**Kick-off: six-rotor crop-spraying drone**

The customer is a spraying contractor who flies his own machines over small, wet or steep fields where a tractor can't go. He pays for every repair himself, so crash damage has to be cheap to put right. We plan 300 aircraft a year.

What it must do:
- Carry 10 litres of spray mix and stay within the 25 kg take-off class when full.
- Hover for at least 8 minutes with a full tank and land with a fifth of the charge left. He already owns six-cell 16 Ah packs (22.2 V, 57 x 76 x 190 mm, 2 kg each) and their chargers, and will use those.
- Give a short-term thrust of at least 1.8 times its full weight, for gusts.
- Spray at least 2 litres a minute over a swath of at least 3 m.

Field and transport:
- Packed for the road, it shares a van with the water tank: 2.2 m long, 0.6 m wide and 0.65 m high at most.
- It stands on 60 mm stubble.
- It survives a hard landing on one side with a full tank, at three times its weight.
- The nozzles take a 20 N push from any side, from crop or boots.
- It is refilled where it stands, from whichever side the hose reaches. One person changes the packs without tools.
- It works in spray mist and dust, and is hosed down every evening.

Repairs: whatever breaks in a crash is exchanged with ordinary hand tools.

Cost: no more than 2,000 euros to build, without packs and radio transmitter. Processes and suppliers are open.

# The design

**Lift and current**

Weight decides everything here, so I start with it. At 25 kg each rotor hovers with 25 × 9.81 / 6 = 41 N. I choose 23 inch propellers with a tip radius of 28 + 264 = 292 mm, and put the motors 675 mm from the centre. Neighbouring motors are then also 675 mm apart, which leaves 91 mm between tips.

I estimate hover at 4,170 rpm and 1.03 N m. A bought 6215 outrunner, rated at 1.6 N m and 2.6 peak, drives the propeller directly, on its own two shielded bearings. Thrust goes with speed squared, so 6,000 rpm gives 41 × (6,000/4,170)² = 85 N for about 2.1 N m. That is above the rated torque, so full throttle is for gusts only. If one motor dies and the opposite one is shut down, four rotors must give 61 N each at about 1.5 N m, still within the rating.

The customer's packs can go in parallel or in series. In parallel, hover would take 3,200 / 22.2 = 144 A, and this motor, at 180 rpm/V, would reach only 180 × 22.2 = 4,000 rpm without load, below hover speed. So two go in series, at 44.4 V. Hover takes about 3,200 W, or 72 A, and 80% of 16 Ah lasts 10.7 minutes.

**Getting the rotors into a van**

Spread out, the aircraft measures 1.93 m one way and 1.75 m the other. Arms that fold down don't work: they reach 579 mm past their pivots and their undersides are only 408 mm above the ground. Arms that pull off mean plugs and hoses to part on every trip. So the four diagonal arms swing 60° in their own plane, between two hub plates, until they lie parallel to the fixed side arms. Pivots 130 mm from the centre put the folded arms 130 × sin 60° = 113 mm apart, and the 70 mm motors end up 60 mm clear of each other.

Each of these four turns on a greased, hard-anodised sleeve clamped between the plates. A second bolt, 50 mm further out, rides in curved slots. Its star nut has a 9 mm pilot that drops into a seat at the slot's end. The slot is 5.6 mm wide, so the arm can't swing until the nut is backed off three turns, 2.4 mm against a 1.8 mm pilot. Posts stop the swing at both ends.

The arm is 50 x 30 x 1 mm tube in 6061-T6. At full thrust the moment at the outer bolt is 85 × 495 = 42 N m. The section there, less its 10 mm holes, has a modulus of about 1,370 mm³, so it sees 31 N/mm². The holes are worse off. If the pivot's holes took the whole moment, the walls, 29 mm apart, would press with 85 × 545 / 29 = 1.6 kN on 10 x 1 mm, or 160 N/mm². The alloy yields at about 240, so 1 mm takes a single pull. At the holes' edges the 31 N/mm² can triple, so fatigue there has still to be worked out. All six arms are the same tube apart from colour; only the sleeve pressed in at the outer bolt differs between fixed and swinging ones.

Carbon laminate for the two hub plates would save roughly 0.45 kg. The cost aim speaks against it, so I drew 2 mm 6061 sheet, laser-cut and drilled. The mass check overturns that.

**Liquid, packs and legs**

The tank hangs low under the hub, and the packs stand in a well in its top, open to the rear. Packs under the tank would sit in the drips, close to the stubble. One strap holds them. They lift over a low lip and slide out, without tools. The tank is rotation-moulded HDPE with a 2.5 mm wall, since 300 a year don't pay for a blow mould. Its threads can't be moulded accurately that way, so turned necks are spin-welded on, one each side.

Four legs splay at 24° from the hub to two skids, and the tank hangs on the legs themselves, so a level landing doesn't send its weight through the hub. On one skid at three times the weight, each of two legs takes 25 × 9.81 × 3 / 2 = 368 N. The bracket's mouth is 156 mm inboard, so the tube sees 57 N m. A 20 x 1 mm tube has a modulus of 270 mm³: 213 N/mm², under yield, with little in hand. A 16 mm tube would see 345 and bend. Two braces on edge join left and right brackets, so that the spreading moment doesn't bend the thin lower plate.

**Propellers that break cheaply**

A one-piece propeller is simpler, but one chipped tip scraps it. I use separate blades in glass-filled nylon, moulded in two hands. A blade weighs about 32 g with its centre 132 mm out, so at 6,000 rpm it pulls 0.032 × 0.132 × 628² = 1.7 kN. That is 26 N/mm² in the root beside its hole, before notch and bending, so wet blades must pass a spin test. It turns on a 7 mm stainless pin held at both ends, in a milled hub below and a bridge above. Two screws free both blades.

**Spray line and dry electrics**

A bought diaphragm pump, 3 L/min at 3.3 bar, feeds four anti-drip nozzles under the side and rear arms. Together they take 2.5 L/min and empty the tank in 4 minutes. The outer nozzles are 1,350 mm apart and all fans lie across the flight path. One metre above the crop, 110° fans cover 1.35 + 2 × tan 55° = 4.2 m on paper.

Each nozzle hangs on a drop tube from a bent fork, bolted to a milled block that shares the motor's screws. A bent drop tube comes off with two M3 bolts and the motor stays put.

The distribution board lies between the plates, ringed by a closed-cell sponge wall and covered by a formed polycarbonate dome. Each arm carries its own 80 A controller, screwed to the floor of the tube, which cools it. The leads enter through a soft guard on the tube's mouth. The 6 mm spray hoses run in clips under the arms, and the rear ones flex with the fold. Each motor branch has a 60 A fuse, so one fault leaves the other rotors running.

A short between packs and board would bypass these and could start a fire. So each pack has a slow 200 A strip fuse in its own positive lead, right behind the pack. The six motors draw about 212 A at full throttle and 260 A at peak torque. That is 1.3 times the rating, which such a fuse carries for a minute or so. A 60 A branch fuse melts long before it. At 400 A it melts within some 15 s, and by then the leads' 13 mm² of copper are about 80 K warmer.

Pulling either pack plug stops everything, but a hand gets there only between the propellers. So a toggle on the transmitter works a switch beside the receiver, without going through the flight controller. It cuts the 5 V that feeds the signal inputs of all six motor controllers, and they stop. The switch is closed at rest, and the receiver keeps it closed when the radio link fails, so that the aircraft can still land itself. But a broken 5 V lead there stops all six too. That stays open until the lead is doubled, which isn't in the model yet.

**Building and mending it**

Tubes are sawn and drilled, with milled openings in the arms, metal sheet parts laser-cut, carbon plates, brackets and hubs milled, and sleeves and pins turned, all without moulds. Moulds are kept for blades, skid tees, caps, the dome, the sponge wall and small rubber parts, and for the tank. Motors, controllers, pump, nozzles and fittings are bought.

The lower plate comes first, with pump, posts, brackets and board. Arms are built aside, laid on it in a jig and plugged in. The upper plate, avionics and dome follow, then tank and legs, hoses, packs and propellers, and the pack plugs last.

**Check against the brief**

- *10 litres:* to be tested by filling the first tank.
- *25 kg at take-off:* missed as drawn, with nothing in hand. My budget is 13.8 kg with the 0.8 kg transmitter, which gives 23 kg full. The pieces as drawn add up to 15.4 kg; less the transmitter, plus 0.4 kg of cables and 10 kg of mix, that is 25.0 kg. So both hub plates must be carbon laminate, which gives 25.0 − 0.45 = 24.55 kg; their strength and the seats of their pressed-in nuts have to be worked out anew, and they must be insulated from the aluminium parts, which carbon corrodes in the wet. The 0.45 kg then in hand must also cover stronger legs and my guess at the cables, so the first aircraft is to be weighed.
- *Hover:* 10.7 minutes against 8, to be tested.
- *Thrust:* 6 × 85 / 245 = 2.1 times the weight against 1.8, to be tested.
- *Flow:* met, 2.5 L/min against 2. *Swath:* to be tested, since downwash will change it.
- *Packed size:* met, about 1,934 x 510 x 549 mm with the propellers laid along the arms, against 2,200 x 600 x 650.
- *Stubble:* met, about 80 mm under the lowest fitting against 60.
- *Hard landing:* the leg tubes hold only a straight push. (240 − 213) × 270 / 363 = 20 N outward on each uses up the rest, so they need a thicker wall; brackets, braces, skids, tees, hangers and tank ledges are to be tested.
- *20 N on a nozzle:* not shown. Pushed sideways, the tip puts 20 × 240 = 4.8 N m into the fork's 2 mm web at its M5 hole; web and block have to be worked out, and the web thickened if it yields. The bonded joints and nozzle body are to be tested.
- *Refilling from either side:* there is a neck on each, but the spray hose under the side arm is only 24 mm above it, so it takes a slim bent spout. That isn't in the model yet and must be supplied.
- *Packs without tools:* met, with two plugs, one strap and a 12 mm lip. His packs first need these fuses and plugs, and his chargers leads to match.
- *Mist, dust and hosing down:* to be tested; the motors are open, and if water passes their bearings' shields, sealed bearings are needed.
- *Hand tools:* met only if spares come with their pressed, bonded and welded pieces in place: arms with sleeves, propeller hubs with pins, drop tubes with plugs and nozzle bodies, tanks with necks and inserts, hub plates with nuts, boards with sockets. An arm is slow to exchange, because dome, avionics and upper plate come off first. A melted main fuse unbolts from its lugs, but a new shrink sleeve takes hot air, so the spare is wrapped in self-bonding tape instead.
- *2,000 euros:* not costed; quotes must be obtained. A single arm pattern, the rotation-moulded tank and bought drives serve it; the carbon plates don't.

The main fuses are to be tested together with the leads and pack plugs: at the full short-circuit current of both packs, which I don't know, at 400 A, which the plugs bear for only 10 s, and at 270 A, where the fuses can take minutes to melt and leads and plugs get hottest. Since 15 s at 400 A is already too long for the plugs, a quicker fuse or heavier plugs must be chosen first.

The stop switch is to be tested with the propellers off, also while the flight controller keeps calling for thrust.

The model below still has the aluminium plates. No aircraft is released until they are changed, the other open points are settled, and fuses and stop switch have passed.

design.py (build123d, millimetres) builds the pieces and their assembly, and ends with product, the parts list, where each made piece names the folder of its shop programs. Its other words: bodies: what moves as one, the first standing still; joins: how the copies of a body hold; joints: a tree, each at 0 in the pose drawn; stops: copies that meet at the end of a range; cables: drawn only; order: each copy with the way it comes from, and how far; show: about six seconds of the product at work; carries: the load of its use; yearly: how many are made in a year; spec: the ratings, loads, sizes and flows of such a product; drives: what moves each axis; tools: tool points with their payload; balances: it walks, flies, swims or balances. Part 1 of 4:

FILE: design.py
"""Six-rotor crop sprayer, 10 litres: folding tube arms between two hub plates, saddle tank, four hanging nozzles."""
import functools
import math

from build123d import *


# ---------------------------------------------------------------- arms and hub
ROTOR_R = 675
ARM_ANGLES = (0, 60, 120, 180, 240, 300)
FOLDS = {1: -60, 2: 60, 4: -60, 5: 60}  # the diagonal arms swing parallel to the side arms
SPRAY_ARMS = (0, 1, 2, 3)
ARM_W, ARM_H, ARM_EDGE_R = 50, 30, 1.5
ARM_WALL = 1
ARM_Z = 408
ARM_TOP = ARM_Z + ARM_H
ARM_IN = 115  # under the dome
ARM_OUT = 709
PIVOT_R, LOCK_R = 130, 180
ARM_PLAY, LOCK_PLAY = 1, 0.1  # from each plate to the tube, and to a lock sleeve
SLEEVE_D, SLEEVE_BORE, SLEEVE_GRIP, SLEEVE_FLANGE_D, PIVOT_SEAT_D = 10, 5.1, 0.04, 14, 10.1
SLEEVE_LEAD_IN, LOCK_RING, LOCK_RING_SEAT = 0.4, (5, 1.5), (7.5, 1.8)
END_CAP_T = 4
END_CAP_PLUG, END_CAP_WALL, END_CAP_OVERSIZE = 10, 2.6, 1.025
GUARD_T, GUARD_PLUG, GUARD_WALL, GUARD_LIP_R = 3, 6, 2.2, 1.5
PLATE_T, PLATE_FLATS, PLATE_TIPS, PLATE_CORNER_R = 2, 366, 388, 80
DECK_Z, UPPER_Z = ARM_Z - ARM_PLAY, ARM_TOP + ARM_PLAY  # the plates' inner faces
LOWER_Z, HUB_TOP, HUB_GAP = DECK_Z - PLATE_T, UPPER_Z + PLATE_T, UPPER_Z - DECK_Z
SLOT_W = 5.6
SLOT_OVERRUN = 4  # degrees, for the lock bolt's square neck in the lower plate
POST_D, POST_THREAD = 7, 8
POST_X, STOP_R = 155, 181
SPARE_HOLE_Y, SPARE_HOLE_D = 49, 3
HATCH_D = 164  # under the dome: the power board lifts out through it
WALL_R, WALL_T, WALL_SQUEEZE, WALL_DRAFT = 86, 7, 1.5, 1  # round the power board
WALL_Z = DECK_Z + HUB_GAP / 2
STAR_LOBES, STAR_D, STAR_LOBE_D, STAR_T, STAR_COLLAR_D, STAR_COLLAR_H = 5, 20, 6, 4.5, 13, 3
STAR_CORE_D, STAR_ROOT_R = 14, 2.5
STAR_PILOT_D, STAR_PILOT_H, STAR_SEAT_D, STAR_RELEASE_TURNS = 9, 1.8, 9.2, 3
LOCK_WASHER, LOCK_BOLT_L, LOCK_HEAD, LOCK_NECK = (8.4, 16, 1.6), 50, (13, 3), (5.3, 3.5)  # ISO 7089 M8 under DIN 603 M5
M3_CLEAR, M4_CLEAR, M5_CLEAR = 3.4, 4.5, 5.5
PIVOT_HOLE, M3_CROSS, M4_CROSS = 5.1, 3.3, 4.3
CLINCH = {3: (4.2, 6.3, 1.5), 5: (6.4, 8.7, 2)}  # shank and hole, body, height

DOME_R, DOME_H, DOME_ROOT_R, DOME_FLANGE_R = 143, 107, 3, 155
DOME_WALL, DOME_FLANGE_T = 1.2, 1.1  # drawn from 2 mm sheet
DOME_SCREW_R, DOME_SCREW_ANGLES, DOME_NOTCH_D = 150, (30, 150, 210, 330), 26
GASKET_T, GASKET_SEATED, GASKET_BORE = 1.5, 1, 288

# ---------------------------------------------------------------- motors, bought complete (heights from the arm's top)
MOTOR_D, MOTOR_H = 70, 35
MOTOR_PCD, MOTOR_PILOT_D, MOTOR_PILOT_H = 32, 22, 1
FOOT_D, FOOT_H, SHOULDER_D = 44, 6.5, 26
STATOR_D, STATOR_BORE, STATOR_Z, STATOR_H, STATOR_YOKE_D, SLOTS = 62, 24, 11, 15, 38, 24
STATOR_TOP = STATOR_Z + STATOR_H
RING_Z, RING_H, RING_BORE, MAGNETS, AIR_GAP = 7, 21, 67, 28, 0.5
RING_TOP = RING_Z + RING_H
SHAFT_D, SHAFT_PLAY, SHAFT_COLLAR, BEARING_D, BEARING_Z = 10, 0.06, (12, 1.6), 19, 3
BOND = 0.04  # play of a bonded round seat
SHAFT_HEAD_D, SHAFT_HEAD_H = 13, 2.5
BELL_RIM_Z, BELL_TOP_D, BELL_TOP_Z, BELL_FLAT_D = 30.5, 59, 34, 30
BELL_INSIDE_D, BELL_INSIDE_R, BELL_CEILING_Z, BELL_BOSS_Z, BELL_NOSE_D = 64, 3, 32, 29.5, 12.4
VENTS, VENT_R, VENT_W, VENT_ANGLE = 8, 29, 5.6, 27
SEAT_H, SEAT_D, SEAT_BORE, SEAT_BOSS_D = ARM_H - 2 * ARM_WALL - 0.2, 27, 24, 8
LEAD_X, LEAD_HOLE, GROMMET_D = -30, (11, 23, 3), 10  # the motor's plug passes the lead hole
WINDOW_R, WINDOW, DRAIN_R, DRAIN_D = 572, (48, 32, 8), 640, 3  # in the arm's floor

# ---------------------------------------------------------------- propellers, 23 x 8.8 inch
ROTOR_POSE = (84, -37, 40, 102, -31, 55)
SPIN = (1, -1, 1, -1, 1, -1)  # seen from above, + is anticlockwise
BLADE_PIVOT, ROOT_D, ROOT_T, SHIM_D, SHIM_T = 28, 18, 6, 14, 0.5
ROOT_HOLE, WAVE_T = 7.2, 0.6
PIN_D, PIN_GRIP, PIN_PLAY, PIN_HEAD_D, PIN_HEAD_H, PIN_RECESS_D, PIN_SOCKET, PIN_THREAD = 7, 0.03, 0.04, 9.6, 1.2, 10, 1.5, 11
HUB_PCD, HUB_W, HUB_WEB, HUB_T, HUB_PAD = 23, 15, 3.5, 5, 24
HUB_POST_X, HUB_POST = 14.5, (5, 13)
BLADE_Z = MOTOR_H + HUB_T + SHIM_T + ROOT_T / 2
BRIDGE_Z, BRIDGE_T, BRIDGE_STEP = MOTOR_H + HUB_T + 2 * SHIM_T + ROOT_T + WAVE_T, 4.5, (1.2, 1.5)
PIN_L = BRIDGE_Z + PIN_SOCKET - MOTOR_H
HUB_POST_H = BRIDGE_Z - MOTOR_H - 0.2  # the bridge seats on the pins, not on the posts
BRIDGE_WINDOW, BRIDGE_EYE_D, BRIDGE_HOLE, SINK_D = ((10, 6.5), (17, 4)), 6, 4.2, 9  # the windows taper outward: place and width of each end
BLADE_FOLD = (-107, 111)  # until the root meets the hub's post
TRAILING_LAND = 0.9
# distance from the pivot, leading edge, trailing edge, thickness, pitch angle, share of the thickness above the chord
BLADE_ROWS = [(0, 7, -7, 5.0, 0, 0.5), (8, 8.5, -9.5, 5.4, 0, 0.5), (18, 11.5, -14, 5.2, 6, 0.55), (32, 16, -19.5, 4.8, 14, 0.68),
              (46, 19.5, -22, 4.5, 18, 0.8), (62, 21, -22.5, 4.3, 19, 0.87), (82, 21.5, -21.5, 4.1, 17.5, 0.9), (105, 20.5, -20, 3.8, 15, 0.9),
              (130, 19, -18, 3.5, 12.5, 0.9), (160, 17, -15.5, 3.1, 10.5, 0.9), (190, 14.5, -13, 2.7, 9.3, 0.9), (215, 12.5, -11, 2.4, 8.4, 0.9),
              (235, 10.5, -9.5, 2.1, 7.7, 0.87), (249, 9, -8, 1.9, 7.3, 0.8), (257, 7.5, -7, 1.8, 7.1, 0.73), (262, 5.3, -5.6, 1.6, 7, 0.65), (264, 3, -3.8, 1.4, 7, 0.6)]
CONING, CONING_FROM = 2.2, 18  # the blades rise toward their tips

# ---------------------------------------------------------------- landing gear (lengths along a leg count from the skid's axis)
SKID_X, SKID_Z, SKID_D, SKID_L, SKID_WALL = 302, 12, 16, 482, 1
LEG_Y, LEG_D, LEG_SPLAY, LEG_FROM, LEG_TO = 82, 20, 24, 10, 410
LEG_WALL = 1
SOCKET_PLAY, LEAD_IN = 0.2, 0.6
TEE_WALL, TEE_L, TEE_H, TEE_BOLT_Z, TEE_PAD_D, TEE_PAD_REACH = 3, 40, 42, 28, 8, (12.5, 13.5)
FOOT_CAP_D, FOOT_CAP_L, FOOT_CAP_END, FOOT_CAP_BORE = 2 * SKID_Z, 24, 4, SKID_D - 0.4
COLLAR_W, COLLAR_T = 26, 24
BRACKET_SOCKET, BRACKET_FLANGE, BRACKET_SCREWS, BRACKET_THREAD = 26, (-26, 18, 10), (-19, 10), 10.5
BRACE_T, BRACE_H, BRACE_CLEAR, BRACE_EDGE, BRACE_BOLT, BRACE_SLOT = 2.5, 24, 0.3, 7, (-5, -6.5), (32, 11)
HANGER_Z, HANGER_L, LUG_T = 276, 26, 10
TAN, COS = math.tan(math.radians(LEG_SPLAY)), math.cos(math.radians(LEG_SPLAY))
LEG_TOP_X, HANGER_X = SKID_X - (LOWER_Z - SKID_Z) * TAN, SKID_X - (HANGER_Z - SKID_Z) * TAN
SOCKET_DEPTH = (LOWER_Z - SKID_Z) / COS - LEG_TO
LEG_BOLTS = ((HANGER_Z - SKID_Z) / COS, LEG_TO - BRACKET_SOCKET / 2)

# ---------------------------------------------------------------- tank
TANK_TOP, TANK_EDGE_R = 300, 13
TANK_WALL = 2.5
TANK_HALF_W, TANK_SIDE_R, TANK_WAIST_Z = 162.5, 192, 287
TANK_HALF_L, TANK_KEEL_HALF_L, TANK_KEEL_Z = 173, 160, 138
SUMP_Z = 112
SUMP_R = (TANK_KEEL_HALF_L ** 2 + (TANK_KEEL_Z - SUMP_Z) ** 2) / (2 * (TANK_KEEL_Z - SUMP_Z))
WELL_Z, WELL_HALF_W, WELL_FRONT, WELL_SLOPE, WELL_FRONT_SLOPE, WELL_R, WELL_LIP_R = 226, 105, -137, 17, 8, 12, 5
PANEL_HALF_W, PANEL_TOP, PANEL_Y, PANEL_R = 71, 277, -161.5, 5
NECK_X, NECK_D, NECK_Z, NECK_TOP, NECK_PITCH = 199, 50, 348, 364, 2
EAR_D, EAR_BEND_Z, EAR_BEND_R, EAR_ANGLE, EAR_RUN, EAR_BLEND_R = 56, 338, 45, 45, 80, 4
OUTLET_D, OUTLET_Z, OUTLET_PITCH, PAD_D, PAD_Z = 24, 99, 2, 38, 111
PAD_FLARE_D, PAD_FLARE_H = 62, 4
WELD_FLANGE_T = 2
# spin-welded bosses: thread, pitch, height, flange, spigot, bore
NECK_BOSS, OUTLET_BOSS = (NECK_D, NECK_PITCH, NECK_TOP - NECK_Z, 52, 44, 39), (OUTLET_D, OUTLET_PITCH, PAD_Z - OUTLET_Z, 30, 20, 15)
LEDGE_Z, LEDGE_X, LEDGE_W, TANK_SCREW_X = 282, 133, 30, 146
TANK_SCREW_HOLE, TRAY_SCREW_HOLE = 8, 5.5  # wide, for the scatter of the tank's shrinkage
TANK_SLEEVE_D, TANK_SLEEVE_BORE, TANK_SLEEVE_FLANGE = 7, 5.2, (13, 1)
DIMPLE_XS, DIMPLE_Y, DIMPLE_D = (-56, -31, 31, 56), -154, 5
LEVEL_ANGLE, LEVEL_D = 4.5, 16
CAP_D, CAP_H, CAP_TOP_T, CAP_RIBS, CAP_SEAL_T, CAP_VENT_D = 56, 17, 2.5, 8, 1.5, 4
CAP_DISH_D, CAP_DISH = 40, 0.5
RELIEF_R, RELIEF_D, UMBRELLA_D, UMBRELLA_PRESS = 4.25, 1.5, 12, 0.2  # two holes under the vent valve's lip
CAP_THREAD, CAP_SEAL_D, CAP_SEAL_SEATED = 13.4, 47.4, 1.2
INSERT_D, INSERT_L = 5.6, 8  # the hole of an M4 heat-set insert
COCK_L, COCK_PLUG_D, COCK_BORE = 30, 10, 6

# ---------------------------------------------------------------- packs, pump and avionics
PACK = (57, 190, 76)
PACK_Y = -4
PACK_LEAD_Z, FUSE = 282, (20, 80, 14)  # a main fuse sits in each pack's positive lead
TRAY_W, TRAY_T, TRAY_BEND_R, TRAY_LIP, TRAY_CORNER_R, TRAY_SCREW, TRAY_LIFT = 152, 1.2, 1.5, 12, 4, (68, 86), 3
TRAY_L = PACK[1] + 2  # between the lips
TRAY_Z = WELL_Z + TRAY_LIFT
PAD_T, STRAP_W, STRAP_T = 1, 48, 1.5
STRAP_TAIL = (24, 20, 50)  # how far its loose end stands out, and from what height to what
PACK_Z = TRAY_Z + TRAY_T + PAD_T
PUMP_Z, PUMP_FRONT, PUMP_PORT_Y, PUMP_BACK, PUMP_HEAD_W, PUMP_MOTOR_D = 365, -180, -168, -90, 40, 38
PUMP_FOOT_X, PUMP_FOOT_YS, PUMP_FOOT_H = 27, (-157, -112), 12
PUMP_PLATE_T, PUMP_SCREW_X, PUMP_SCREW_YS = 5, 16, (-169, -112)
PUMP_PLATE_Z = LOWER_Z - PUMP_PLATE_T
BOARD_D, BOARD_T, BOARD_LIFT, BOARD_SCREW = 124, 2, 8, (33, 19)
BOARD_Z = DECK_Z + BOARD_LIFT
XT60_R, XT30_R, XT30_ANGLES = 46, 49, (210, 330)
XT60_PITCH, XT30_PITCH, XT60_L, XT30_L, XT60_HOLE, XT30_HOLE = 7.2, 5, 26, 20, 2.7, 1.9
TERMINAL_X, TERMINAL_HOLE, TERMINAL_H, TERMINAL_L = 10, 6.2, 13, 14  # the pack leads' ends on the board
QS10, QS10_PITCH, QS10_AT, QS10_SCREW_X = (40, 17), 20, (36, 186), 12  # the pack sockets' mouths, at the hub's rear edge
QS10_SOCKET_L, QS10_NOSE, QS10_PLUG_L, QS10_PIN_D, QS10_BUSH_D, QS10_ENGAGED = 30, 14, 35, 7, 9, 11
QS10_POLES = [(0, s * QS10_PITCH / 2, 0) for s in (1, -1)]
MAIN_LEAD_D, ARM_LEAD_D, PHASE_LEAD_D, SIGNAL_D = 8.5, 4, 3, 2.2
MAIN_LEAD_X, SIGNAL_R, SIGNAL_ACROSS = 4.5, 74, 8.5
# An arm's leads leave the hub on the outside of its fold and pass its sleeves on the inside, so that they lie in one arc when it is folded
LEAD_SIDES, LEAD_SKEW = (-1, -1, 1, 1, -1, 1), 8
LEAD_ANGLES = [a - side * LEAD_SKEW * (k in FOLDS) for k, (a, side) in enumerate(zip(ARM_ANGLES, LEAD_SIDES))]
ESC_R, ESC, ESC_SCREWS = 500, (80, 36, 16), ((30, 13), (-30, -13))
MR60, MR60_Z, MR60_SOCKET_L, MR60_NOSE, MR60_PLUG_L = (21, 9), 7.5, 14, 7, 12
PLUG_GRIP = 0.04  # of a plug's nose in its socket
MR60_R = ESC_R + ESC[0] / 2 + MR60_SOCKET_L
CONTROLLER, CONTROLLER_SOCKET_Z, TAPE_T = (70, 92, 30), 22, 1  # its sockets lie above the modules beside it
CONTROLLER_TRAY, CONTROLLER_TRAY_T, DAMPER_AT, DAMPER_H = (190, 100), 2, (88, 42), 8
CONTROLLER_Z = HUB_TOP + DAMPER_H + CONTROLLER_TRAY_T
MODULE, MODULE_AT = (28, 40, 14), (62, -30)
MAST_X, MAST_H, MAST_DECK_W, MAST_DECK_T, ANTENNA_SCREW_X = 58, 70, 14, 3, 15  # the compass stands under the dome's crown, far from the leads
ANTENNA_Z = CONTROLLER_Z + MAST_H + MAST_DECK_T
PUMP_LEAD_HOLE, SENSOR_HOLE = (0, -77), (52, 55)
LOWER_CABLE_HOLES, TRAY_CABLE_HOLES = [PUMP_LEAD_HOLE, SENSOR_HOLE], [(SIGNAL_R, SIGNAL_ACROSS), (-SIGNAL_R, SIGNAL_ACROSS)]

# ---------------------------------------------------------------- spray gear
BLOCK_X, BLOCK_W, BLOCK_H, BLOCK_FLANGE_W, BLOCK_FLANGE_T, BLOCK_RELIEF_D = (-24, 34), 24, 22, 34, 4, 8.4
BLOCK_WINDOW_X, BLOCK_WINDOW, BLOCK_BAY = -3.5, (36, 11), (11, 20)
BLOCK_POCKET_X, BLOCK_POCKET, BLOCK_POCKET_DEPTH = 24, (15, 19), 12
FORK_T, FORK_W, FORK_TOP, FORK_DROP, FORK_EAR_X, FORK_EAR_LOW, FORK_BEND_R = 2, 18, -9, 48, 30, -23, 2
FORK_BOLT_XS, FORK_BOLT_Z = (18, 25.5), -16
DROP_D, DROP_WALL, DROP_L, PLUG_L, PLUG_COLLAR = 18, 1, 154, 14, 1.5
PLUG_D, FORK_GAP = DROP_D - 2 * DROP_WALL - 2 * BOND, BLOCK_W + 0.2
NOZZLE_Z = ARM_Z - FORK_DROP - DROP_L
NOZZLE_TURNS = (0, 120, -120, 0)  # about each drop tube, from its arm
INLET_Z, INLET_L, ELBOW_X, ELBOW_TOP = -12, 38, -58, 6
CLIP_RS, CLIP_DROP = (225, 433, 613), 7
LINE_Z, TEE_REACH, Y_IN, Y_OUT, Y_SPREAD, Y_SCREW_X, TEE_SCREW_Y, PUSH_IN = 391, 21, 31, 69, 7, 63, 10, 12
MAIN_HOSE, LINK_HOSE, BRANCH_HOSE = (10, 7), (8, 5), (6, 4)
SUCTION_Z, METER_X, METER_L, BARB_D, BARB_L, CLAMP_X = 90, 22, 46, 7.6, 18, 31
TRANSMITTER_X, FACE_Y = -319, -22

UP = (Align.CENTER, Align.CENTER, Align.MIN)
DOWN = (Align.CENTER, Align.CENTER, Align.MAX)
FLIP = Rot(180, 0, 0)


def polar(r, angle, across=0.0):
    """The point r along a ray at that angle, and so far to the ray's left."""
    c, s = math.cos(math.radians(angle)), math.sin(math.radians(angle))
    return (r * c - across * s, r * s + across * c)


def corners(x, y):
    return [(x, y), (-x, y), (-x, -y), (x, -y)]


def turned(points):
    """The half section (radius, height) of a round piece."""
    with BuildSketch(Plane.XZ) as half:
        with BuildLine():
            Polyline(*points, close=True)
        make_face()
    return half.sketch


def on_square(pcd):
    return [polar(pcd / 2, a) for a in (45, 135, 225, 315)]


MOTOR_SCREWS, HUB_SCREWS = on_square(MOTOR_PCD), on_square(HUB_PCD)
PIVOTS = [polar(PIVOT_R, a) for a in ARM_ANGLES]
HUB_BOLTS = PIVOTS + [(LOCK_R, 0), (-LOCK_R, 0)]
LOCKS = [polar(LOCK_R, ARM_ANGLES[k]) for k in FOLDS]
FOLDED_LOCKS = corners(PIVOTS[1][0] + LOCK_R - PIVOT_R, PIVOTS[1][1])
STOP_OFFSET = (ARM_W + POST_D) / 2
POSTS = corners(POST_X, PIVOTS[1][1] - STOP_OFFSET) + corners(*polar(STOP_R, 60, STOP_OFFSET))  # folded stops, then spread stops
DOME_SCREWS = [polar(DOME_SCREW_R, a) for a in DOME_SCREW_ANGLES]
BRACKET_HOLES = [p for x in BRACKET_SCREWS for p in corners(LEG_TOP_X + x, LEG_Y)]
PUMP_SCREWS = [(s * PUMP_SCREW_X, y) for y in PUMP_SCREW_YS for s in (1, -1)]
PUMP_FEET = [(s * PUMP_FOOT_X, y) for y in PUMP_FOOT_YS for s in (1, -1)]
FITTING_SCREWS = [(0, TEE_SCREW_Y), (Y_SCREW_X, 0), (-Y_SCREW_X, 0)]
SOCKET_SCREWS = [(s * QS10_AT[0] + x, QS10_AT[1] - QS10_SOCKET_L / 2) for s in (1, -1) for x in (QS10_SCREW_X, -QS10_SCREW_X)]
MASTS, ANTENNA_SCREWS = [(MAST_X, 0), (-MAST_X, 0)], [(ANTENNA_SCREW_X, 0), (-ANTENNA_SCREW_X, 0)]
TRAY_SCREWS = [(x, y + PACK_Y) for x, y in corners(*TRAY_SCREW)]
TEE_BOLTS = (Rot(0, 90, 0), Pos(0, 0, TEE_BOLT_Z) * Rot(90, 0, 0))  # across the skid, and through the leg along the skid
LEVEL_PLACE = Pos(0, 0, SUMP_Z + SUMP_R) * Rot(LEVEL_ANGLE, 0, 0) * Pos(0, 0, -SUMP_R)
NECK_AT, PAD_AT = [Pos(s * NECK_X, 0, NECK_Z) for s in (1, -1)], Pos(0, 0, PAD_Z) * FLIP
TANK_OPENINGS = [*[(at, NECK_BOSS[4]) for at in NECK_AT], (PAD_AT, OUTLET_BOSS[4]), (LEVEL_PLACE * FLIP, LEVEL_D)]  # z points out of the tank


# ================================================================ hub
def plate_blank(overrun=0):
    """What both hub plates share: outline, fold slots and posts."""
    with BuildSketch() as plate:
        RegularPolygon(PLATE_FLATS / 2, 6, major_radius=False)
        fillet([v for v in plate.vertices() if abs(v.Y) > 1], PLATE_CORNER_R)
        Rectangle(PLATE_TIPS, 2 * PLATE_FLATS, mode=Mode.INTERSECT)
        fillet([v for v in plate.vertices() if abs(v.X) > PLATE_TIPS / 2 - 1], 6)
        for k, swing in FOLDS.items():
            beyond = math.copysign(overrun, swing)
            add(arc_slot(PIVOTS[k], LOCK_R - PIVOT_R, ARM_ANGLES[k] - beyond, swing + 2 * beyond, SLOT_W), mode=Mode.SUBTRACT)
        with Locations(*POSTS):
            Circle(M3_CLEAR / 2, mode=Mode.SUBTRACT)
    return plate.sketch


def arc_slot(centre, radius, start, swing, width):
    first, sweep_angle = min(start, start + swing), abs(swing)
    with BuildSketch() as slot:
        with BuildLine():
            outer = CenterArc(centre, radius + width / 2, first, sweep_angle)
            inner = CenterArc(centre, radius - width / 2, first, sweep_angle)
            TangentArc(outer @ 1, inner @ 1, tangent=outer % 1)
            TangentArc(inner @ 0, outer @ 0, tangent=-(inner % 0))
        make_face()
    return slot.sketch


def make_upper_plate():
    with BuildPart() as plate:
        extrude(plate_blank(), PLATE_T, dir=(0, 0, 1))
        Hole(HATCH_D / 2)
        with Locations(*HUB_BOLTS):
            Hole(PIVOT_HOLE / 2)
        with Locations(*LOCKS, *FOLDED_LOCKS):  # each slot ends in seats for the star nut's pilot
            Hole(STAR_SEAT_D / 2)
        with Locations(*DOME_SCREWS):
            Hole(CLINCH[3][0] / 2)
        with Locations(*corners(*DAMPER_AT)):
            Hole(M3_CLEAR / 2)
        with Locations(*corners(POST_X, SPARE_HOLE_Y)):
            Hole(SPARE_HOLE_D / 2)
    return plate.part


def make_lower_plate():
    with BuildPart() as plate:
        extrude(plate_blank(SLOT_OVERRUN), PLATE_T, dir=(0, 0, 1))
        with Locations(*HUB_BOLTS):
            Hole(CLINCH[5][0] / 2)
        with Locations(*BRACKET_HOLES):
            Hole(M5_CLEAR / 2)
        with Locations(*PUMP_SCREWS, *FITTING_SCREWS, *corners(*BOARD_SCREW), *SOCKET_SCREWS):
            Hole(M3_CLEAR / 2)
        with Locations(*LOWER_CABLE_HOLES):
            Hole(GROMMET_D / 2)
    return plate.part


def wall_grooves():
    """The room of each lead that passes the hub wall."""
    leads = [(90, x, MAIN_LEAD_D) for x in (MAIN_LEAD_X, -MAIN_LEAD_X)]
    for angle, side in zip(LEAD_ANGLES, LEAD_SIDES):
        leads += [(angle, XT60_PITCH / 2, ARM_LEAD_D), (angle, -XT60_PITCH / 2, ARM_LEAD_D), (angle, -side * SIGNAL_ACROSS, SIGNAL_D)]
    return [Rot(0, 0, angle) * Pos(WALL_R - 3, across, 0) * Rot(0, 90, 0) * Solid.make_cylinder(d / 2, WALL_T + 5) for angle, across, d in leads]


def make_hub_wall():
    """Half of the closed-cell sponge ring that shuts the power board in with the dome. One is stuck to each plate, and the leads lie between them at z = 0."""
    high = HUB_GAP / 2 + WALL_SQUEEZE
    lean = high * math.tan(math.radians(WALL_DRAFT))
    grooves = wall_grooves()
    with BuildPart() as wall:
        revolve(turned([(WALL_R, 0), (WALL_R + WALL_T, 0), (WALL_R + WALL_T - lean, high), (WALL_R + lean, high)]), Axis.Z)
        add(grooves, mode=Mode.SUBTRACT)
    return wall.part


def make_post():
    with BuildPart() as post:
        Cylinder(POST_D / 2, HUB_GAP, align=UP)
        chamfer(post.edges().filter_by(GeomType.CIRCLE), 0.3)
        for end in (FLIP, Pos(0, 0, HUB_GAP)):
            add(end * tapped_hole(3, 0.5, POST_THREAD, POST_THREAD + 2), mode=Mode.SUBTRACT)
    return post.part


def tapped_hole(d, pitch, thread, drilled):
    """A blind tapped hole down from z = 0, with the drill's point."""
    core = (d - pitch) / 2
    with BuildPart(mode=Mode.PRIVATE) as hole:
        revolve(turned([(0, 0), (d / 2, 0), (d / 2, -thread), (core, -thread), (core, -drilled), (0, -drilled - 0.6 * core)]), Axis.Z)
    return hole.part


def make_star_nut():
    """Its pilot stands in a seat of the upper plate and is too wide for the slot: the arm can't swing until the nut is backed off."""
    with BuildPart() as nut:
        with BuildSketch(Plane.XY.offset(STAR_COLLAR_H)) as star:
            Circle(STAR_CORE_D / 2)
            with PolarLocations((STAR_D - STAR_LOBE_D) / 2, STAR_LOBES):
                Circle(STAR_LOBE_D / 2)
            fillet([v for v in star.vertices() if abs(math.hypot(v.X, v.Y) - STAR_CORE_D / 2) < 0.01], STAR_ROOT_R)
        extrude(amount=STAR_T)
        Cylinder(STAR_COLLAR_D / 2, STAR_COLLAR_H, align=UP)
        Cylinder(STAR_PILOT_D / 2, STAR_PILOT_H, align=DOWN)
        chamfer(nut.faces().sort_by(Axis.Z)[0].edges(), 0.3)
        Hole(5 / 2)
    return nut.part


def make_lock_bolt():
    """A coach bolt: its square neck rides in the lower plate's slot and keeps it from turning. A patch on its thread keeps the star nut from shaking loose."""
    (head, top), (square, neck) = LOCK_HEAD, LOCK_NECK
    with BuildPart() as bolt:
        revolve(turned([(0, -LOCK_BOLT_L), (2, -LOCK_BOLT_L), (2.5, 0.5 - LOCK_BOLT_L), (2.5, 0), (head / 2, 0), (head / 2, 0.2 * top), (0.3 * head, 0.75 * top), (0, top)]), Axis.Z)
        Box(square, square, neck, align=DOWN)
    return bolt.part


def dome_section(inset):
    """Half the room under the dome's skin, inset from its outside; it runs on under the flange."""
    r, h, flange = DOME_R - inset, DOME_H - inset, 0 if inset else DOME_FLANGE_T
    with BuildSketch(Plane.XZ) as half:
        with BuildLine():
            Bezier((r, 0), (r, h), (0, h), weights=(1, math.sqrt(0.5), 1))  # a quarter ellipse
            Polyline((0, h), (0, 0), (r, 0))
        make_face()
        with Locations((0, flange)):
            Rectangle(DOME_FLANGE_R + inset, flange + inset, align=(Align.MIN, Align.MAX))
        fillet(min(half.vertices(), key=lambda v: math.hypot(v.X - r, v.Y - flange)), DOME_ROOT_R + inset)
    return half.sketch


def make_dome():
    with BuildPart() as dome:
        revolve(dome_section(0), Axis.Z)
        revolve(dome_section(DOME_WALL), Axis.Z, mode=Mode.SUBTRACT)
        with Locations(*DOME_SCREWS):
            Hole(M3_CLEAR / 2)
        with Locations(*FOLDED_LOCKS):  # room for the star nuts of the folded arms
            Hole(DOME_NOTCH_D / 2)
    return dome.part


def make_dome_gasket():
    with BuildPart() as gasket:
        with BuildSketch():
            Circle(DOME_FLANGE_R)
            Circle(GASKET_BORE / 2, mode=Mode.SUBTRACT)
            with Locations(*DOME_SCREWS):
                Circle(M3_CLEAR / 2, mode=Mode.SUBTRACT)
            with Locations(*FOLDED_LOCKS):
                Circle(DOME_NOTCH_D / 2, mode=Mode.SUBTRACT)
        extrude(amount=GASKET_T)
    return gasket.part


# ================================================================ arms (x counts from the hub's centre, z from the underside)
def make_arm():
    with BuildPart() as arm:
        with BuildSketch(Plane.YZ.offset(ARM_IN)):
            with Locations((0, ARM_H / 2)):
                RectangleRounded(ARM_W, ARM_H, ARM_EDGE_R)
                RectangleRounded(ARM_W - 2 * ARM_WALL, ARM_H - 2 * ARM_WALL, ARM_EDGE_R - ARM_WALL, mode=Mode.SUBTRACT)
        extrude(amount=ARM_OUT - ARM_IN)
        for r, d in ((PIVOT_R, PIVOT_SEAT_D), (LOCK_R, SLEEVE_D)):  # it turns on the inner sleeve; the outer one is pressed in
            with Locations((r, 0)):
                Hole(d / 2)
        with Locations(*[(ROTOR_R + x, y) for x, y in MOTOR_SCREWS]):
            Hole(M4_CLEAR / 2)
        with Locations((ROTOR_R, 0, ARM_H)):
            Hole((MOTOR_PILOT_D + 0.2) / 2, 2 * ARM_WALL)
        extrude(Pos(0, 0, ARM_H) * opening(ROTOR_R + LEAD_X, LEAD_HOLE), -2 * ARM_WALL, mode=Mode.SUBTRACT)
        extrude(opening(WINDOW_R, WINDOW), 2 * ARM_WALL, mode=Mode.SUBTRACT)  # fingers reach the motor's plug here
        with Locations(*[(ESC_R + x, y) for x, y in ESC_SCREWS]):
            Hole(M3_CLEAR / 2, 2 * ARM_WALL)
        with Locations((DRAIN_R, 0)):
            Hole(DRAIN_D / 2, 2 * ARM_WALL)
    return arm.part


def opening(x, sizes, grown=0.0):
    length, width, radius = sizes
    with BuildSketch() as outline:
        with Locations((x, 0)):
            RectangleRounded(length + 2 * grown, width + 2 * grown, radius + grown)
    return outline.sketch


def sleeve_outside(play):
    """From the lower end up. It stands proud of the tube at both ends, so that the bolts clamp the sleeves and leave the tube free."""
    r, low, top = (SLEEVE_D + SLEEVE_GRIP) / 2, play - ARM_PLAY, ARM_H + ARM_PLAY - play
    return [(r - 0.3, low), (r, low + 0.3), (r, ARM_H), (SLEEVE_FLANGE_D / 2, ARM_H), (SLEEVE_FLANGE_D / 2, top)]


def sleeve_part(play, sunk=0.0):
    """Its bore starts so far up from the lower end."""
    outside, bore, lead_in, seat = sleeve_outside(play), SLEEVE_BORE / 2, SLEEVE_LEAD_IN, LOCK_RING_SEAT[0] / 2
    low, top = outside[0][1], outside[-1][1]
    mouth = [(bore, low + sunk + lead_in), (bore + lead_in, low + sunk)] + ([(seat, low + sunk), (seat, low)] if sunk else [])
    with BuildPart() as sleeve:
        revolve(turned([*outside, (bore + lead_in, top), (bore, top - lead_in), *mouth]), Axis.Z)
    return sleeve.part


def make_sleeve():
    """Hard anodised, and greased where a folding arm turns on it."""
    return sleeve_part(0)


def make_lock_sleeve():
    """Shorter than the posts: it swings free until the star nut draws both plates onto it. An O-ring in its lower end keeps the loosened bolt from dropping."""
    return sleeve_part(LOCK_PLAY, LOCK_RING_SEAT[1])


def make_lock_ring():
    bore, cord = LOCK_RING
    with BuildPart() as ring:
        Torus((bore + cord) / 2, cord / 2)
    return ring.part


def make_mouth_guard():
    """A soft rim with a round lip that covers the tube's inner end, where the leads enter. Its plug points down from z = 0."""
    w, h = (round((side - 2 * ARM_WALL) * END_CAP_OVERSIZE, 1) for side in (ARM_W, ARM_H))
    with BuildPart() as guard:
        with BuildSketch():
            RectangleRounded(ARM_H, ARM_W, 2)
        extrude(amount=GUARD_T, taper=2)
        with BuildSketch():
            RectangleRounded(h, w, 2)
        extrude(amount=-GUARD_PLUG / 2)
        extrude(guard.faces().sort_by(Axis.Z)[0], GUARD_PLUG / 2, taper=12)
        with BuildSketch(Plane.XY.offset(-GUARD_PLUG)):
            RectangleRounded(h - 2 * GUARD_WALL, w - 2 * GUARD_WALL, 3)
        extrude(amount=GUARD_PLUG + GUARD_T, taper=1, mode=Mode.SUBTRACT)
        fillet(guard.faces().sort_by(Axis.Z)[-1].inner_wires()[0].edges(), GUARD_LIP_R)
    return guard.part


def snap_grommet(sizes):
    """Fills an oblong hole in a wall under z = 0: flange, waist and barb."""
    with BuildPart(mode=Mode.PRIVATE) as grommet:
        extrude(opening(0, sizes, 1.2), 1)
        extrude(opening(0, sizes), -ARM_WALL)
        extrude(Pos(0, 0, -ARM_WALL) * opening(0, sizes, 0.5), -1.2, taper=25)
    return grommet.part


def make_lead_grommet():
    """With a slot through its middle: it goes round the phase leads after their plug has passed the hole."""
    with BuildPart() as grommet:
        add(snap_grommet(LEAD_HOLE))
        with BuildSketch():
            SlotCenterToCenter(2 * PHASE_LEAD_D + 0.2, PHASE_LEAD_D + 0.2, rotation=90)
        extrude(amount=5, both=True, mode=Mode.SUBTRACT)
    return grommet.part


def make_window_cover():
    with BuildPart() as cover:
        add(snap_grommet(WINDOW))
        extrude(opening(0, WINDOW, -2), -5, mode=Mode.SUBTRACT)
    return cover.part


def make_end_cap():
    """The soft plug points down from z = 0; it is larger than the tube's bore, and tapers to enter it."""
    w, h = (round((side - 2 * ARM_WALL) * END_CAP_OVERSIZE, 1) for side in (ARM_W, ARM_H))
    with BuildPart() as cap:
        with BuildSketch():
            RectangleRounded(ARM_H + 0.4, ARM_W + 0.4, 2)
        extrude(amount=END_CAP_T, taper=2)
        chamfer(cap.faces().sort_by(Axis.Z)[-1].edges(), 1)
        with BuildSketch():
            RectangleRounded(h, w, 2)
        extrude(amount=-3)
        extrude(cap.faces().sort_by(Axis.Z)[0], END_CAP_PLUG - 3, taper=7)
        with BuildSketch(Plane.XY.offset(-END_CAP_PLUG)):
            RectangleRounded(h - 2 * END_CAP_WALL, w - 2 * END_CAP_WALL, 1.5)
        extrude(amount=END_CAP_PLUG + END_CAP_T - END_CAP_WALL, taper=1, mode=Mode.SUBTRACT)
        fillet(cap.faces().filter_by(Axis.Z).sort_by(Axis.Z)[-2].edges(), 0.6)
    return cap.part


def make_motor_seat():
    """Stands inside the tube's end, so that the motor screws don't crush it."""
    with BuildPart() as seat:
        with BuildSketch() as section:
            Circle(SEAT_D / 2)
            with Locations(*MOTOR_SCREWS):
                Circle(SEAT_BOSS_D / 2)
            fillet([v for v in section.vertices() if abs(math.hypot(v.X, v.Y) - SEAT_D / 2) < 0.01 and abs(v.Y) > 1], 2)
            Circle(SEAT_BORE / 2, mode=Mode.SUBTRACT)
        extrude(amount=SEAT_H)
        with Locations(*MOTOR_SCREWS):
            Hole(M4_CLEAR / 2)
    return seat.part


# ================================================================ motors (z counts from the arm's top)
def make_motor_base():
    """The motor's two shielded bearings and their preload spring are inside the unit."""
    pilot, tube, bore = MOTOR_PILOT_D / 2, STATOR_BORE / 2, (SHAFT_D + SHAFT_PLAY) / 2
    with BuildPart() as base:
        revolve(turned([(pilot - 0.3, -MOTOR_PILOT_H), (pilot, -MOTOR_PILOT_H + 0.3), (pilot, 0), (FOOT_D / 2 - 0.5, 0), (FOOT_D / 2, 0.5), (FOOT_D / 2, FOOT_H - 1),
                        (FOOT_D / 2 - 1, FOOT_H), (SHOULDER_D / 2, FOOT_H), (SHOULDER_D / 2, STATOR_Z), (tube, STATOR_Z), (tube, STATOR_TOP), (bore, STATOR_TOP),
                        (bore, BEARING_Z), (BEARING_D / 2, BEARING_Z), (BEARING_D / 2, -MOTOR_PILOT_H)]), Axis.Z)
        with Locations(*MOTOR_SCREWS):
            Hole(4 / 2)
    return base.part


def make_bell():
    inside, bore, spigot = BELL_INSIDE_D / 2, SHAFT_D / 2, RING_BORE / 2
    with BuildPart() as bell:
        with BuildSketch(Plane.XZ) as half:
            with BuildLine():
                Polyline((bore, MOTOR_H), (BELL_FLAT_D / 2, MOTOR_H), (BELL_TOP_D / 2, BELL_TOP_Z), (MOTOR_D / 2, BELL_RIM_Z), (MOTOR_D / 2, RING_TOP), (spigot, RING_TOP),
                         (spigot, STATOR_TOP), (inside, STATOR_TOP), (inside, BELL_CEILING_Z), (BELL_FLAT_D / 2, BELL_CEILING_Z), (BELL_FLAT_D / 2, BELL_BOSS_Z),
                         (BELL_NOSE_D / 2, BELL_BOSS_Z), (BELL_NOSE_D / 2, STATOR_TOP), (bore, STATOR_TOP), close=True)
            make_face()
            fillet(min(half.vertices(), key=lambda v: math.hypot(v.X - inside, v.Y - BELL_CEILING_Z)), BELL_INSIDE_R)
        revolve(axis=Axis.Z)
        for k in range(VENTS):
            extrude(arc_slot((0, 0), VENT_R, k * 360 / VENTS - VENT_ANGLE / 2, VENT_ANGLE, VENT_W), MOTOR_H, dir=(0, 0, 1), mode=Mode.SUBTRACT)
        with Locations(*HUB_SCREWS):
            Hole(3 / 2)
    return bell.part


def make_motor_shaft():
    r, head, top, collar, low = SHAFT_D / 2, (SHAFT_HEAD_D - 0.04) / 2, MOTOR_H + SHAFT_HEAD_H, SHAFT_COLLAR[0] / 2, BEARING_Z - SHAFT_COLLAR[1]
    with BuildPart() as shaft:
        revolve(turned([(0, low), (collar, low), (collar, BEARING_Z), (r, BEARING_Z), (r, MOTOR_H), (head, MOTOR_H), (head, top - 0.4), (head - 0.4, top), (0, top)]), Axis.Z)
    return shaft.part


def make_stator():
    with BuildPart() as stator:
        with BuildSketch(Plane.XY.offset(STATOR_Z)):
            Circle(STATOR_D / 2)
            Circle(STATOR_D / 2 - 1.5, mode=Mode.SUBTRACT)
            with PolarLocations(STATOR_D / 2, SLOTS, 180 / SLOTS):
                Rectangle(4, 1.6, mode=Mode.SUBTRACT)
            with PolarLocations((STATOR_D + STATOR_YOKE_D) / 4 - 0.5, SLOTS):
                Rectangle((STATOR_D - STATOR_YOKE_D) / 2, 2.4)
            Circle(STATOR_YOKE_D / 2)
            Circle(STATOR_BORE / 2, mode=Mode.SUBTRACT)
        extrude(amount=STATOR_H)
        with BuildSketch(Plane.XY.offset(STATOR_Z - 3)):  # the coils
            with PolarLocations((STATOR_D + STATOR_YOKE_D) / 4 - 0.7, SLOTS):
                Trapezoid(6.6, 9, 84, rotation=90)
        extrude(amount=STATOR_H + 6)
    return stator.part


def make_magnet_ring():
    with BuildPart() as ring:
        with BuildSketch(Plane.XY.offset(RING_Z)):
            Circle(MOTOR_D / 2)
            Circle(RING_BORE / 2, mode=Mode.SUBTRACT)
        extrude(amount=RING_H)
        with BuildSketch(Plane.XY.offset(STATOR_Z + 0.2)):
            with PolarLocations(STATOR_D / 2 + AIR_GAP, MAGNETS):
                Rectangle(2.4, 5.6, align=(Align.MIN, Align.CENTER))
        extrude(amount=STATOR_H - 0.4)
    return ring.part


def make_ring(bore, outside, height):
    """Washers, shims and spacers."""
    with BuildPart() as ring:
        Cylinder(outside / 2, height, align=UP)
        Hole(bore / 2)
    return ring.part


def make_grommet(wall):
    r = GROMMET_D / 2
    with BuildPart() as grommet:
        revolve(turned([(r - 1.4, 1), (r + 1.5, 1), (r + 1.5, 0), (r, 0), (r, -wall), (r + 0.6, -wall), (r, -wall - 1.2), (r - 1.4, -wall - 1.2)]), Axis.Z)
    return grommet.part


def keyed(width, height, inset=0.0):
    """A plug's section across x; the bevelled side is the key."""
    with BuildSketch(Plane.YZ) as section:
        Rectangle(width - 2 * inset, height - 2 * inset)
        chamfer(section.vertices().group_by(Axis.X)[0], (height - 2 * inset) / 4)
    return section.sketch


def make_plug(section, nose, length, inset):
    """Along x from its socket's mouth, with grooves for the fingers."""
    width, height = section
    with BuildPart() as plug:
        extrude(keyed(width, height), length, dir=(1, 0, 0))
        extrude(keyed(width, height, inset - PLUG_GRIP / 2), nose, dir=(-1, 0, 0))
        with Locations((0.6 * length, 0, height / 2), (0.6 * length, 0, -height / 2)):
            with GridLocations(length / 6, 0, 3, 1):
                Box(length / 12, width / 2, 1, mode=Mode.SUBTRACT)
    return plug.part


def make_speed_controller():
    with BuildPart() as esc:
        Box(*ESC, align=UP)
        fillet(esc.edges().filter_by(Axis.Z), 3)
        with Locations((0, 0, ESC[2])):
            with GridLocations(0, 5, 1, 6):
                Box(ESC[0] - 16, 2.5, 3, align=DOWN, mode=Mode.SUBTRACT)
        mouth = ESC[0] / 2 + MR60_SOCKET_L  # the three-pole MR60 socket of the phase leads
        extrude(Pos(mouth, 0, MR60_Z) * keyed(*MR60), MR60_SOCKET_L, dir=(-1, 0, 0))
        extrude(Pos(mouth, 0, MR60_Z) * keyed(*MR60, 1), MR60_NOSE, dir=(-1, 0, 0), mode=Mode.SUBTRACT)
        with Locations(*ESC_SCREWS):
            Hole(3 / 2, 5)
    return esc.part


# ================================================================ propellers
def make_propeller_hub():
    with BuildPart() as hub:
        with BuildSketch() as plan:
            SlotCenterToCenter(2 * BLADE_PIVOT, HUB_W)
            Rectangle(HUB_PAD, HUB_PAD)
            fillet([v for v in plan.vertices() if abs(abs(v.Y) - HUB_PAD / 2) < 0.01], 2.2)
            fillet([v for v in plan.vertices() if abs(abs(v.Y) - HUB_W / 2) < 0.01 and abs(v.X) < BLADE_PIVOT - 1], 2.1)
        extrude(amount=HUB_T)
        with BuildSketch(Plane.XY.offset(HUB_T)):
            with Locations((HUB_POST_X, 0), (-HUB_POST_X, 0)):
                SlotOverall(HUB_POST[1], HUB_POST[0], rotation=90)
        extrude(amount=HUB_POST_H - HUB_T)
        with Locations((0, 0, HUB_WEB)):
            Box(2 * HUB_POST_X - HUB_POST[0], 2 * HUB_PCD, HUB_T, align=UP, mode=Mode.SUBTRACT)
        Hole(SHAFT_HEAD_D / 2)
        with Locations(*HUB_SCREWS):
            Hole(M3_CLEAR / 2)
        with Locations((BLADE_PIVOT, 0), (-BLADE_PIVOT, 0)):
            Hole(PIN_D / 2)
            Hole(PIN_RECESS_D / 2, PIN_HEAD_H)
    return hub.part


def pin_outside():
    """From the top down: the blade's journal, the hub's seat, the head."""
    journal, seat = (PIN_D - PIN_PLAY) / 2, (PIN_D + PIN_GRIP) / 2
    return [(journal - 0.3, PIN_L), (journal, PIN_L - 0.3), (journal, HUB_T), (seat, HUB_T - 0.3), (seat, PIN_HEAD_H), (PIN_HEAD_D / 2, PIN_HEAD_H), (PIN_HEAD_D / 2, 0)]


def make_blade_pin():
    """Pressed into the hub from below and let into the bridge, it carries the blade in double shear. The pivot screw draws the bridge onto its end."""
    with BuildPart() as pin:
        revolve(turned([*pin_outside(), (3.3 / 2, 0), (3.3 / 2, PIN_L - PIN_THREAD), (4 / 2, PIN_L - PIN_THREAD), (4 / 2, PIN_L)]), Axis.Z)
    return pin.part


def bridge_window():
    (near, wide), (far, narrow) = BRIDGE_WINDOW
    lean = math.degrees(math.asin((wide - narrow) / 2 / (far - near)))
    (u, v), (x, y) = polar(wide / 2, 90 - lean), polar(narrow / 2, 90 - lean)
    with BuildSketch() as window:
        with BuildLine():
            inner = ThreePointArc((near + u, v), (near - wide / 2, 0), (near + u, -v))
            outer = ThreePointArc((far + x, -y), (far + narrow / 2, 0), (far + x, y))
            Line(inner @ 1, outer @ 0)
            Line(outer @ 1, inner @ 0)
        make_face()
    return window.sketch


def make_propeller_bridge():
    with BuildPart() as bridge:
        for inset, height in ((0, BRIDGE_T - BRIDGE_STEP[1]), (BRIDGE_STEP[0], BRIDGE_T)):
            with BuildSketch():
                SlotCenterToCenter(2 * BLADE_PIVOT, HUB_W - 2 * inset)
            extrude(amount=height)
        Hole(BRIDGE_EYE_D / 2)
        for angle in (0, 180):
            extrude(Rot(0, 0, angle) * bridge_window(), BRIDGE_T, dir=(0, 0, 1), mode=Mode.SUBTRACT)
        with Locations((BLADE_PIVOT, 0), (-BLADE_PIVOT, 0)):
            Hole(PIN_D / 2, PIN_SOCKET)
            with Locations((0, 0, BRIDGE_T)):
                CounterSinkHole(BRIDGE_HOLE / 2, SINK_D / 2, counter_sink_angle=90)
    return bridge.part


def blade_rise(x):
    return max(0, x - CONING_FROM) * math.tan(math.radians(CONING))


def aerofoil(x, lead, trail, thick, pitch, above):
    """A blade section: round nose, nearly flat face, a land at the trailing edge. The chord climbs toward the nose."""
    slope = math.tan(math.radians(pitch))

    def point(u, share):
        swell = 2.6 * math.sqrt(u) * (1 - u)
        y = lead + (trail - lead) * u
        land = math.copysign(TRAILING_LAND / 2, share)
        return Vector(x, y, blade_rise(x) + y * slope + land * math.sqrt(u) + swell * (thick * share - 0.58 * land))

    steps = (1, 0.8, 0.58, 0.36, 0.18, 0.06, 0.012)
    points = [point(u, above) for u in steps] + [point(0, above)] + [point(u, above - 1) for u in reversed(steps)]
    skin = Edge.make_spline(points, parameters=[-math.sqrt(u) for u in steps] + [0] + [math.sqrt(u) for u in reversed(steps)])
    return Face(Wire([skin, Edge.make_line(points[-1], points[0])]))


@functools.cache
def make_blade_ccw():
    r, t = ROOT_D / 2, ROOT_T / 2
    with BuildPart() as blade:
        loft([aerofoil(*row) for row in BLADE_ROWS])
        revolve(turned([(0, -t), (r - 0.8, -t), (r - 0.1, -t + 0.7), (r, 0), (r - 0.1, t - 0.7), (r - 0.8, t), (0, t)]), Axis.Z)
        Hole(ROOT_HOLE / 2)
    return blade.part


def make_blade_cw():
    with BuildPart() as blade:
        add(make_blade_ccw())
        mirror(about=Plane.XZ, mode=Mode.REPLACE)
    return blade.part


# ================================================================ landing gear
def make_leg():
    with BuildPart() as leg:
        with BuildSketch(Plane.XY.offset(LEG_FROM)):
            Circle(LEG_D / 2)
            Circle(LEG_D / 2 - LEG_WALL, mode=Mode.SUBTRACT)
        extrude(amount=LEG_TO - LEG_FROM)
        with Locations(*[Pos(0, 0, z) * Rot(90, 0, 0) for z in LEG_BOLTS]):
            Hole(M4_CROSS / 2)
        with Locations(Pos(0, 0, TEE_BOLT_Z) * Rot(90, 0, 0)):
            Hole(M3_CROSS / 2)
    return leg.part


def make_skid():
    with BuildPart() as skid:
        with BuildSketch(Plane.XZ):
            Circle(SKID_D / 2)
            Circle(SKID_D / 2 - SKID_WALL, mode=Mode.SUBTRACT)
        extrude(amount=SKID_L / 2, both=True)
        with Locations(*[Pos(0, y, 0) * Rot(0, 90, 0) for y in (LEG_Y, -LEG_Y)]):
            Hole(M3_CROSS / 2)
    return skid.part


def tee_cores(beyond=0.0):
    """The bores of a tee, with their draft: the leg's, and the two halves of the skid's."""
    draft, leg, skid = math.tan(math.radians(0.5)), (LEG_D + SOCKET_PLAY) / 2, (SKID_D + SOCKET_PLAY) / 2
    top, end = TEE_H + beyond, TEE_L / 2 + beyond
    with BuildPart(mode=Mode.PRIVATE) as socket:
        revolve(turned([(0, 0), (6.5, 0), (6.7, LEG_FROM), (leg, LEG_FROM), (leg + draft * (top - LEG_FROM), top), (0, top)]), Axis.Z)
    with BuildPart(mode=Mode.PRIVATE) as half:
        Cone(skid, skid + draft * end, end, align=UP)
    return socket.part, Rot(-90, 0, 0) * half.part, Rot(90, 0, 0) * half.part


def tee_outside():
    leg, skid = LEG_D / 2 + TEE_WALL, SKID_D / 2 + TEE_WALL
    with BuildPart(mode=Mode.PRIVATE) as tee:
        Cylinder(skid, TEE_L, rotation=(90, 0, 0))
        revolve(turned([(0, 0), (skid - 1.5, 0), (leg, LEG_FROM - 1), (leg, TEE_H - 1), (leg - 1, TEE_H), (0, TEE_H)]), Axis.Z)
        for place, reach in zip(TEE_BOLTS, TEE_PAD_REACH):
            with Locations(place, place * FLIP):
                Cone(TEE_PAD_D / 2 + 0.6, TEE_PAD_D / 2, reach, align=UP)
    return tee.part

def make_skid_tee():
    with BuildPart() as tee:
        add(tee_outside())
        add(tee_cores(), mode=Mode.SUBTRACT)
        with Locations(*TEE_BOLTS):
            Hole(M3_CROSS / 2)
    return tee.part


def make_skid_foot():
    """The skid's end lies at z = 0."""
    r, mouth = FOOT_CAP_D / 2, FOOT_CAP_END - FOOT_CAP_L
    with BuildPart() as foot:
        revolve(turned([(0, FOOT_CAP_END), (r - 1, FOOT_CAP_END), (r, mouth + 8), (r - 2, mouth), (0, mouth)]), Axis.Z)
        fillet(foot.faces().sort_by(Axis.Z)[-1].edges(), 4)
        Cylinder(FOOT_CAP_BORE / 2, -mouth, align=DOWN, mode=Mode.SUBTRACT)
    return foot.part


def along_leg(across, along):
    """A point of the leg's plane, from its axis: so far outward and so far up along it."""
    return polar(across, LEG_SPLAY, along)


def leg_lead_in(mouth):
    """The chamfer of a leg's bore, whose mouth lies so far along the leg."""
    r = (LEG_D + SOCKET_PLAY) / 2
    with BuildPart(mode=Mode.PRIVATE) as cone:
        with Locations(Rot(0, -LEG_SPLAY, 0) * Pos(0, 0, mouth - 1)):
            Cone(r + LEAD_IN + 1, r - 1, LEAD_IN + 2, align=UP)
    return cone.part


def bracket_profile():
    left, right, t = BRACKET_FLANGE
    half, mouth = COLLAR_W / 2, -SOCKET_DEPTH - BRACKET_SOCKET
    with BuildSketch(Plane.XZ) as side:
        Polygon((left, 0), (left, -t), (t * TAN - half / COS, -t), along_leg(-half, mouth), along_leg(half, mouth), (right, (half / COS - right) / TAN), (right, 0), align=None)
        fillet(min(side.vertices(), key=lambda v: math.hypot(v.X - t * TAN + half / COS, v.Y + t)), 6)
        fillet([v for v in side.vertices() if v.Y < -30 or abs(v.X - left) + abs(v.Y + t) < 0.01], 2)
    return side.sketch


def make_leg_bracket():
    """The leg's axis meets the lower plate at the origin."""
    with BuildPart() as bracket:
        extrude(bracket_profile(), COLLAR_T / 2, both=True)
        with Locations(Rot(0, -LEG_SPLAY, 0) * Pos(0, 0, -SOCKET_DEPTH)):
            Cylinder((LEG_D + SOCKET_PLAY) / 2, BRACKET_SOCKET + 1, align=DOWN, mode=Mode.SUBTRACT)
            with Locations(Pos(0, 0, -BRACKET_SOCKET / 2) * Rot(90, 0, 0)):
                Hole(M4_CROSS / 2)
        add(leg_lead_in(-SOCKET_DEPTH - BRACKET_SOCKET), mode=Mode.SUBTRACT)
        with Locations(Pos(BRACE_BOLT[0], 0, BRACE_BOLT[1]) * Rot(90, 0, 0)):
            Hole(M4_CROSS / 2)
        with Locations((BRACKET_SCREWS[0], 0, 0)):
            Hole(5 / 2, BRACKET_FLANGE[2] + 3)
        add(Pos(BRACKET_SCREWS[1], 0, 0) * tapped_hole(5, 0.8, BRACKET_THREAD, BRACKET_THREAD + 2.5), mode=Mode.SUBTRACT)
    return bracket.part


def make_leg_brace():
    """Stands on edge under the hub and joins a left and a right bracket, so that the legs' spreading moment stays out of the plate. Drawn flat; y is up, from the plate."""
    bolts = [(LEG_TOP_X + x, y) for x, y in (BRACE_BOLT, along_leg(0, -SOCKET_DEPTH - BRACKET_SOCKET / 2))]
    (inner, _), (outer, low) = bolts
    half = [(inner + 2 * BRACE_EDGE, -BRACE_CLEAR), (outer + BRACE_EDGE, low), (outer + BRACE_EDGE, low - BRACE_EDGE), (outer - BRACE_EDGE, low - BRACE_EDGE),
            (inner - BRACE_H, -BRACE_CLEAR - BRACE_H)]
    with BuildPart() as brace:
        with BuildSketch() as outline:
            Polygon(*half[::-1], *[(-x, y) for x, y in half], align=None)
            fillet(outline.vertices(), 5)
            with Locations((0, -BRACE_CLEAR - BRACE_H / 2)):
                with GridLocations(BRACE_SLOT[0] + 8, 0, 5, 1):
                    SlotOverall(*BRACE_SLOT, mode=Mode.SUBTRACT)
        extrude(amount=BRACE_T)
        with Locations(*[(s * x, y) for x, y in bolts for s in (1, -1)]):
            Hole(M4_CROSS / 2)
    return brace.part


def hanger_profile():
    tip, top = LEDGE_X + 4 - HANGER_X, LEDGE_Z - HANGER_Z
    half, end = COLLAR_W / 2, HANGER_L / 2
    with BuildSketch(Plane.XZ) as side:
        Polygon((tip, top), (tip, top - LUG_T), (tip + 16, top - LUG_T), along_leg(-half, -end), along_leg(half, -end), along_leg(half, end),
                ((top - end / COS) / TAN, top), align=None)
        fillet([v for v in side.vertices() if v.X > 0 or v.X < tip + 1], 2)
        fillet([v for v in side.vertices() if abs(v.X - tip - 16) < 0.01 or abs(v.Y - top) < 0.01 and v.X > tip + 16], 7)
    return side.sketch


def make_tank_hanger():
    with BuildPart() as hanger:
        extrude(hanger_profile(), COLLAR_T / 2, both=True)
        with Locations(Rot(0, -LEG_SPLAY, 0)):
            Hole((LEG_D + SOCKET_PLAY) / 2)
        add(leg_lead_in(-HANGER_L / 2), mode=Mode.SUBTRACT)
        with Locations(Rot(90, 0, 0)):
            Hole(M4_CROSS / 2)
        with Locations((TANK_SCREW_X - HANGER_X, 0, 0)):
            Hole(5 / 2)
    return hanger.part


# ================================================================ tank
def ear_path():
    """The middle line of the right filler neck, from its mouth down into the body."""
    turn = math.radians(EAR_ANGLE)
    knee = (NECK_X - EAR_BEND_R * (1 - math.cos(turn)), EAR_BEND_Z - EAR_BEND_R * math.sin(turn))
    with BuildLine(Plane.XZ, mode=Mode.PRIVATE) as path:
        TangentArc((NECK_X, EAR_BEND_Z), knee, tangent=(0, -1))
        Line(knee, (knee[0] - EAR_RUN * math.sin(turn), knee[1] - EAR_RUN * math.cos(turn)))
    return path.wire()


def tank_ear(w):
    with BuildPart(mode=Mode.PRIVATE) as ear:
        with BuildSketch(Plane.XY.offset(EAR_BEND_Z)):
            with Locations((NECK_X, 0)):
                Circle(EAR_D / 2 - w)
        sweep(path=ear_path())
        r, top, bevel = EAR_D / 2 - w, NECK_Z - w, 2 - 0.5 * w
        with BuildPart(mode=Mode.PRIVATE) as mouth:
            revolve(turned([(0, EAR_BEND_Z), (r, EAR_BEND_Z), (r, top - bevel), (r - bevel, top), (0, top)]), Axis.Z)
        add(Pos(NECK_X, 0, 0) * mouth.part)
    return ear.part


def tank_well(w):
    """The packs' well, open to the top and the rear."""
    side, front = math.radians(WELL_SLOPE), math.radians(WELL_FRONT_SLOPE)
    with BuildPart(mode=Mode.PRIVATE) as well:
        for z in (WELL_Z - w, TANK_TOP + 30):
            with BuildSketch(Plane.XY.offset(z)):
                with Locations((0, WELL_FRONT + (TANK_TOP - z) * math.tan(front) - w / math.cos(front))):
                    Rectangle(2 * (WELL_HALF_W - (TANK_TOP - z) * math.tan(side) + w / math.cos(side)), 400, align=(Align.CENTER, Align.MIN))
        loft(ruled=True)
        fillet([e for e in well.edges() if e.center().Z < TANK_TOP + 20 and e.center().Y < 200], WELL_R + w)
    return well.part
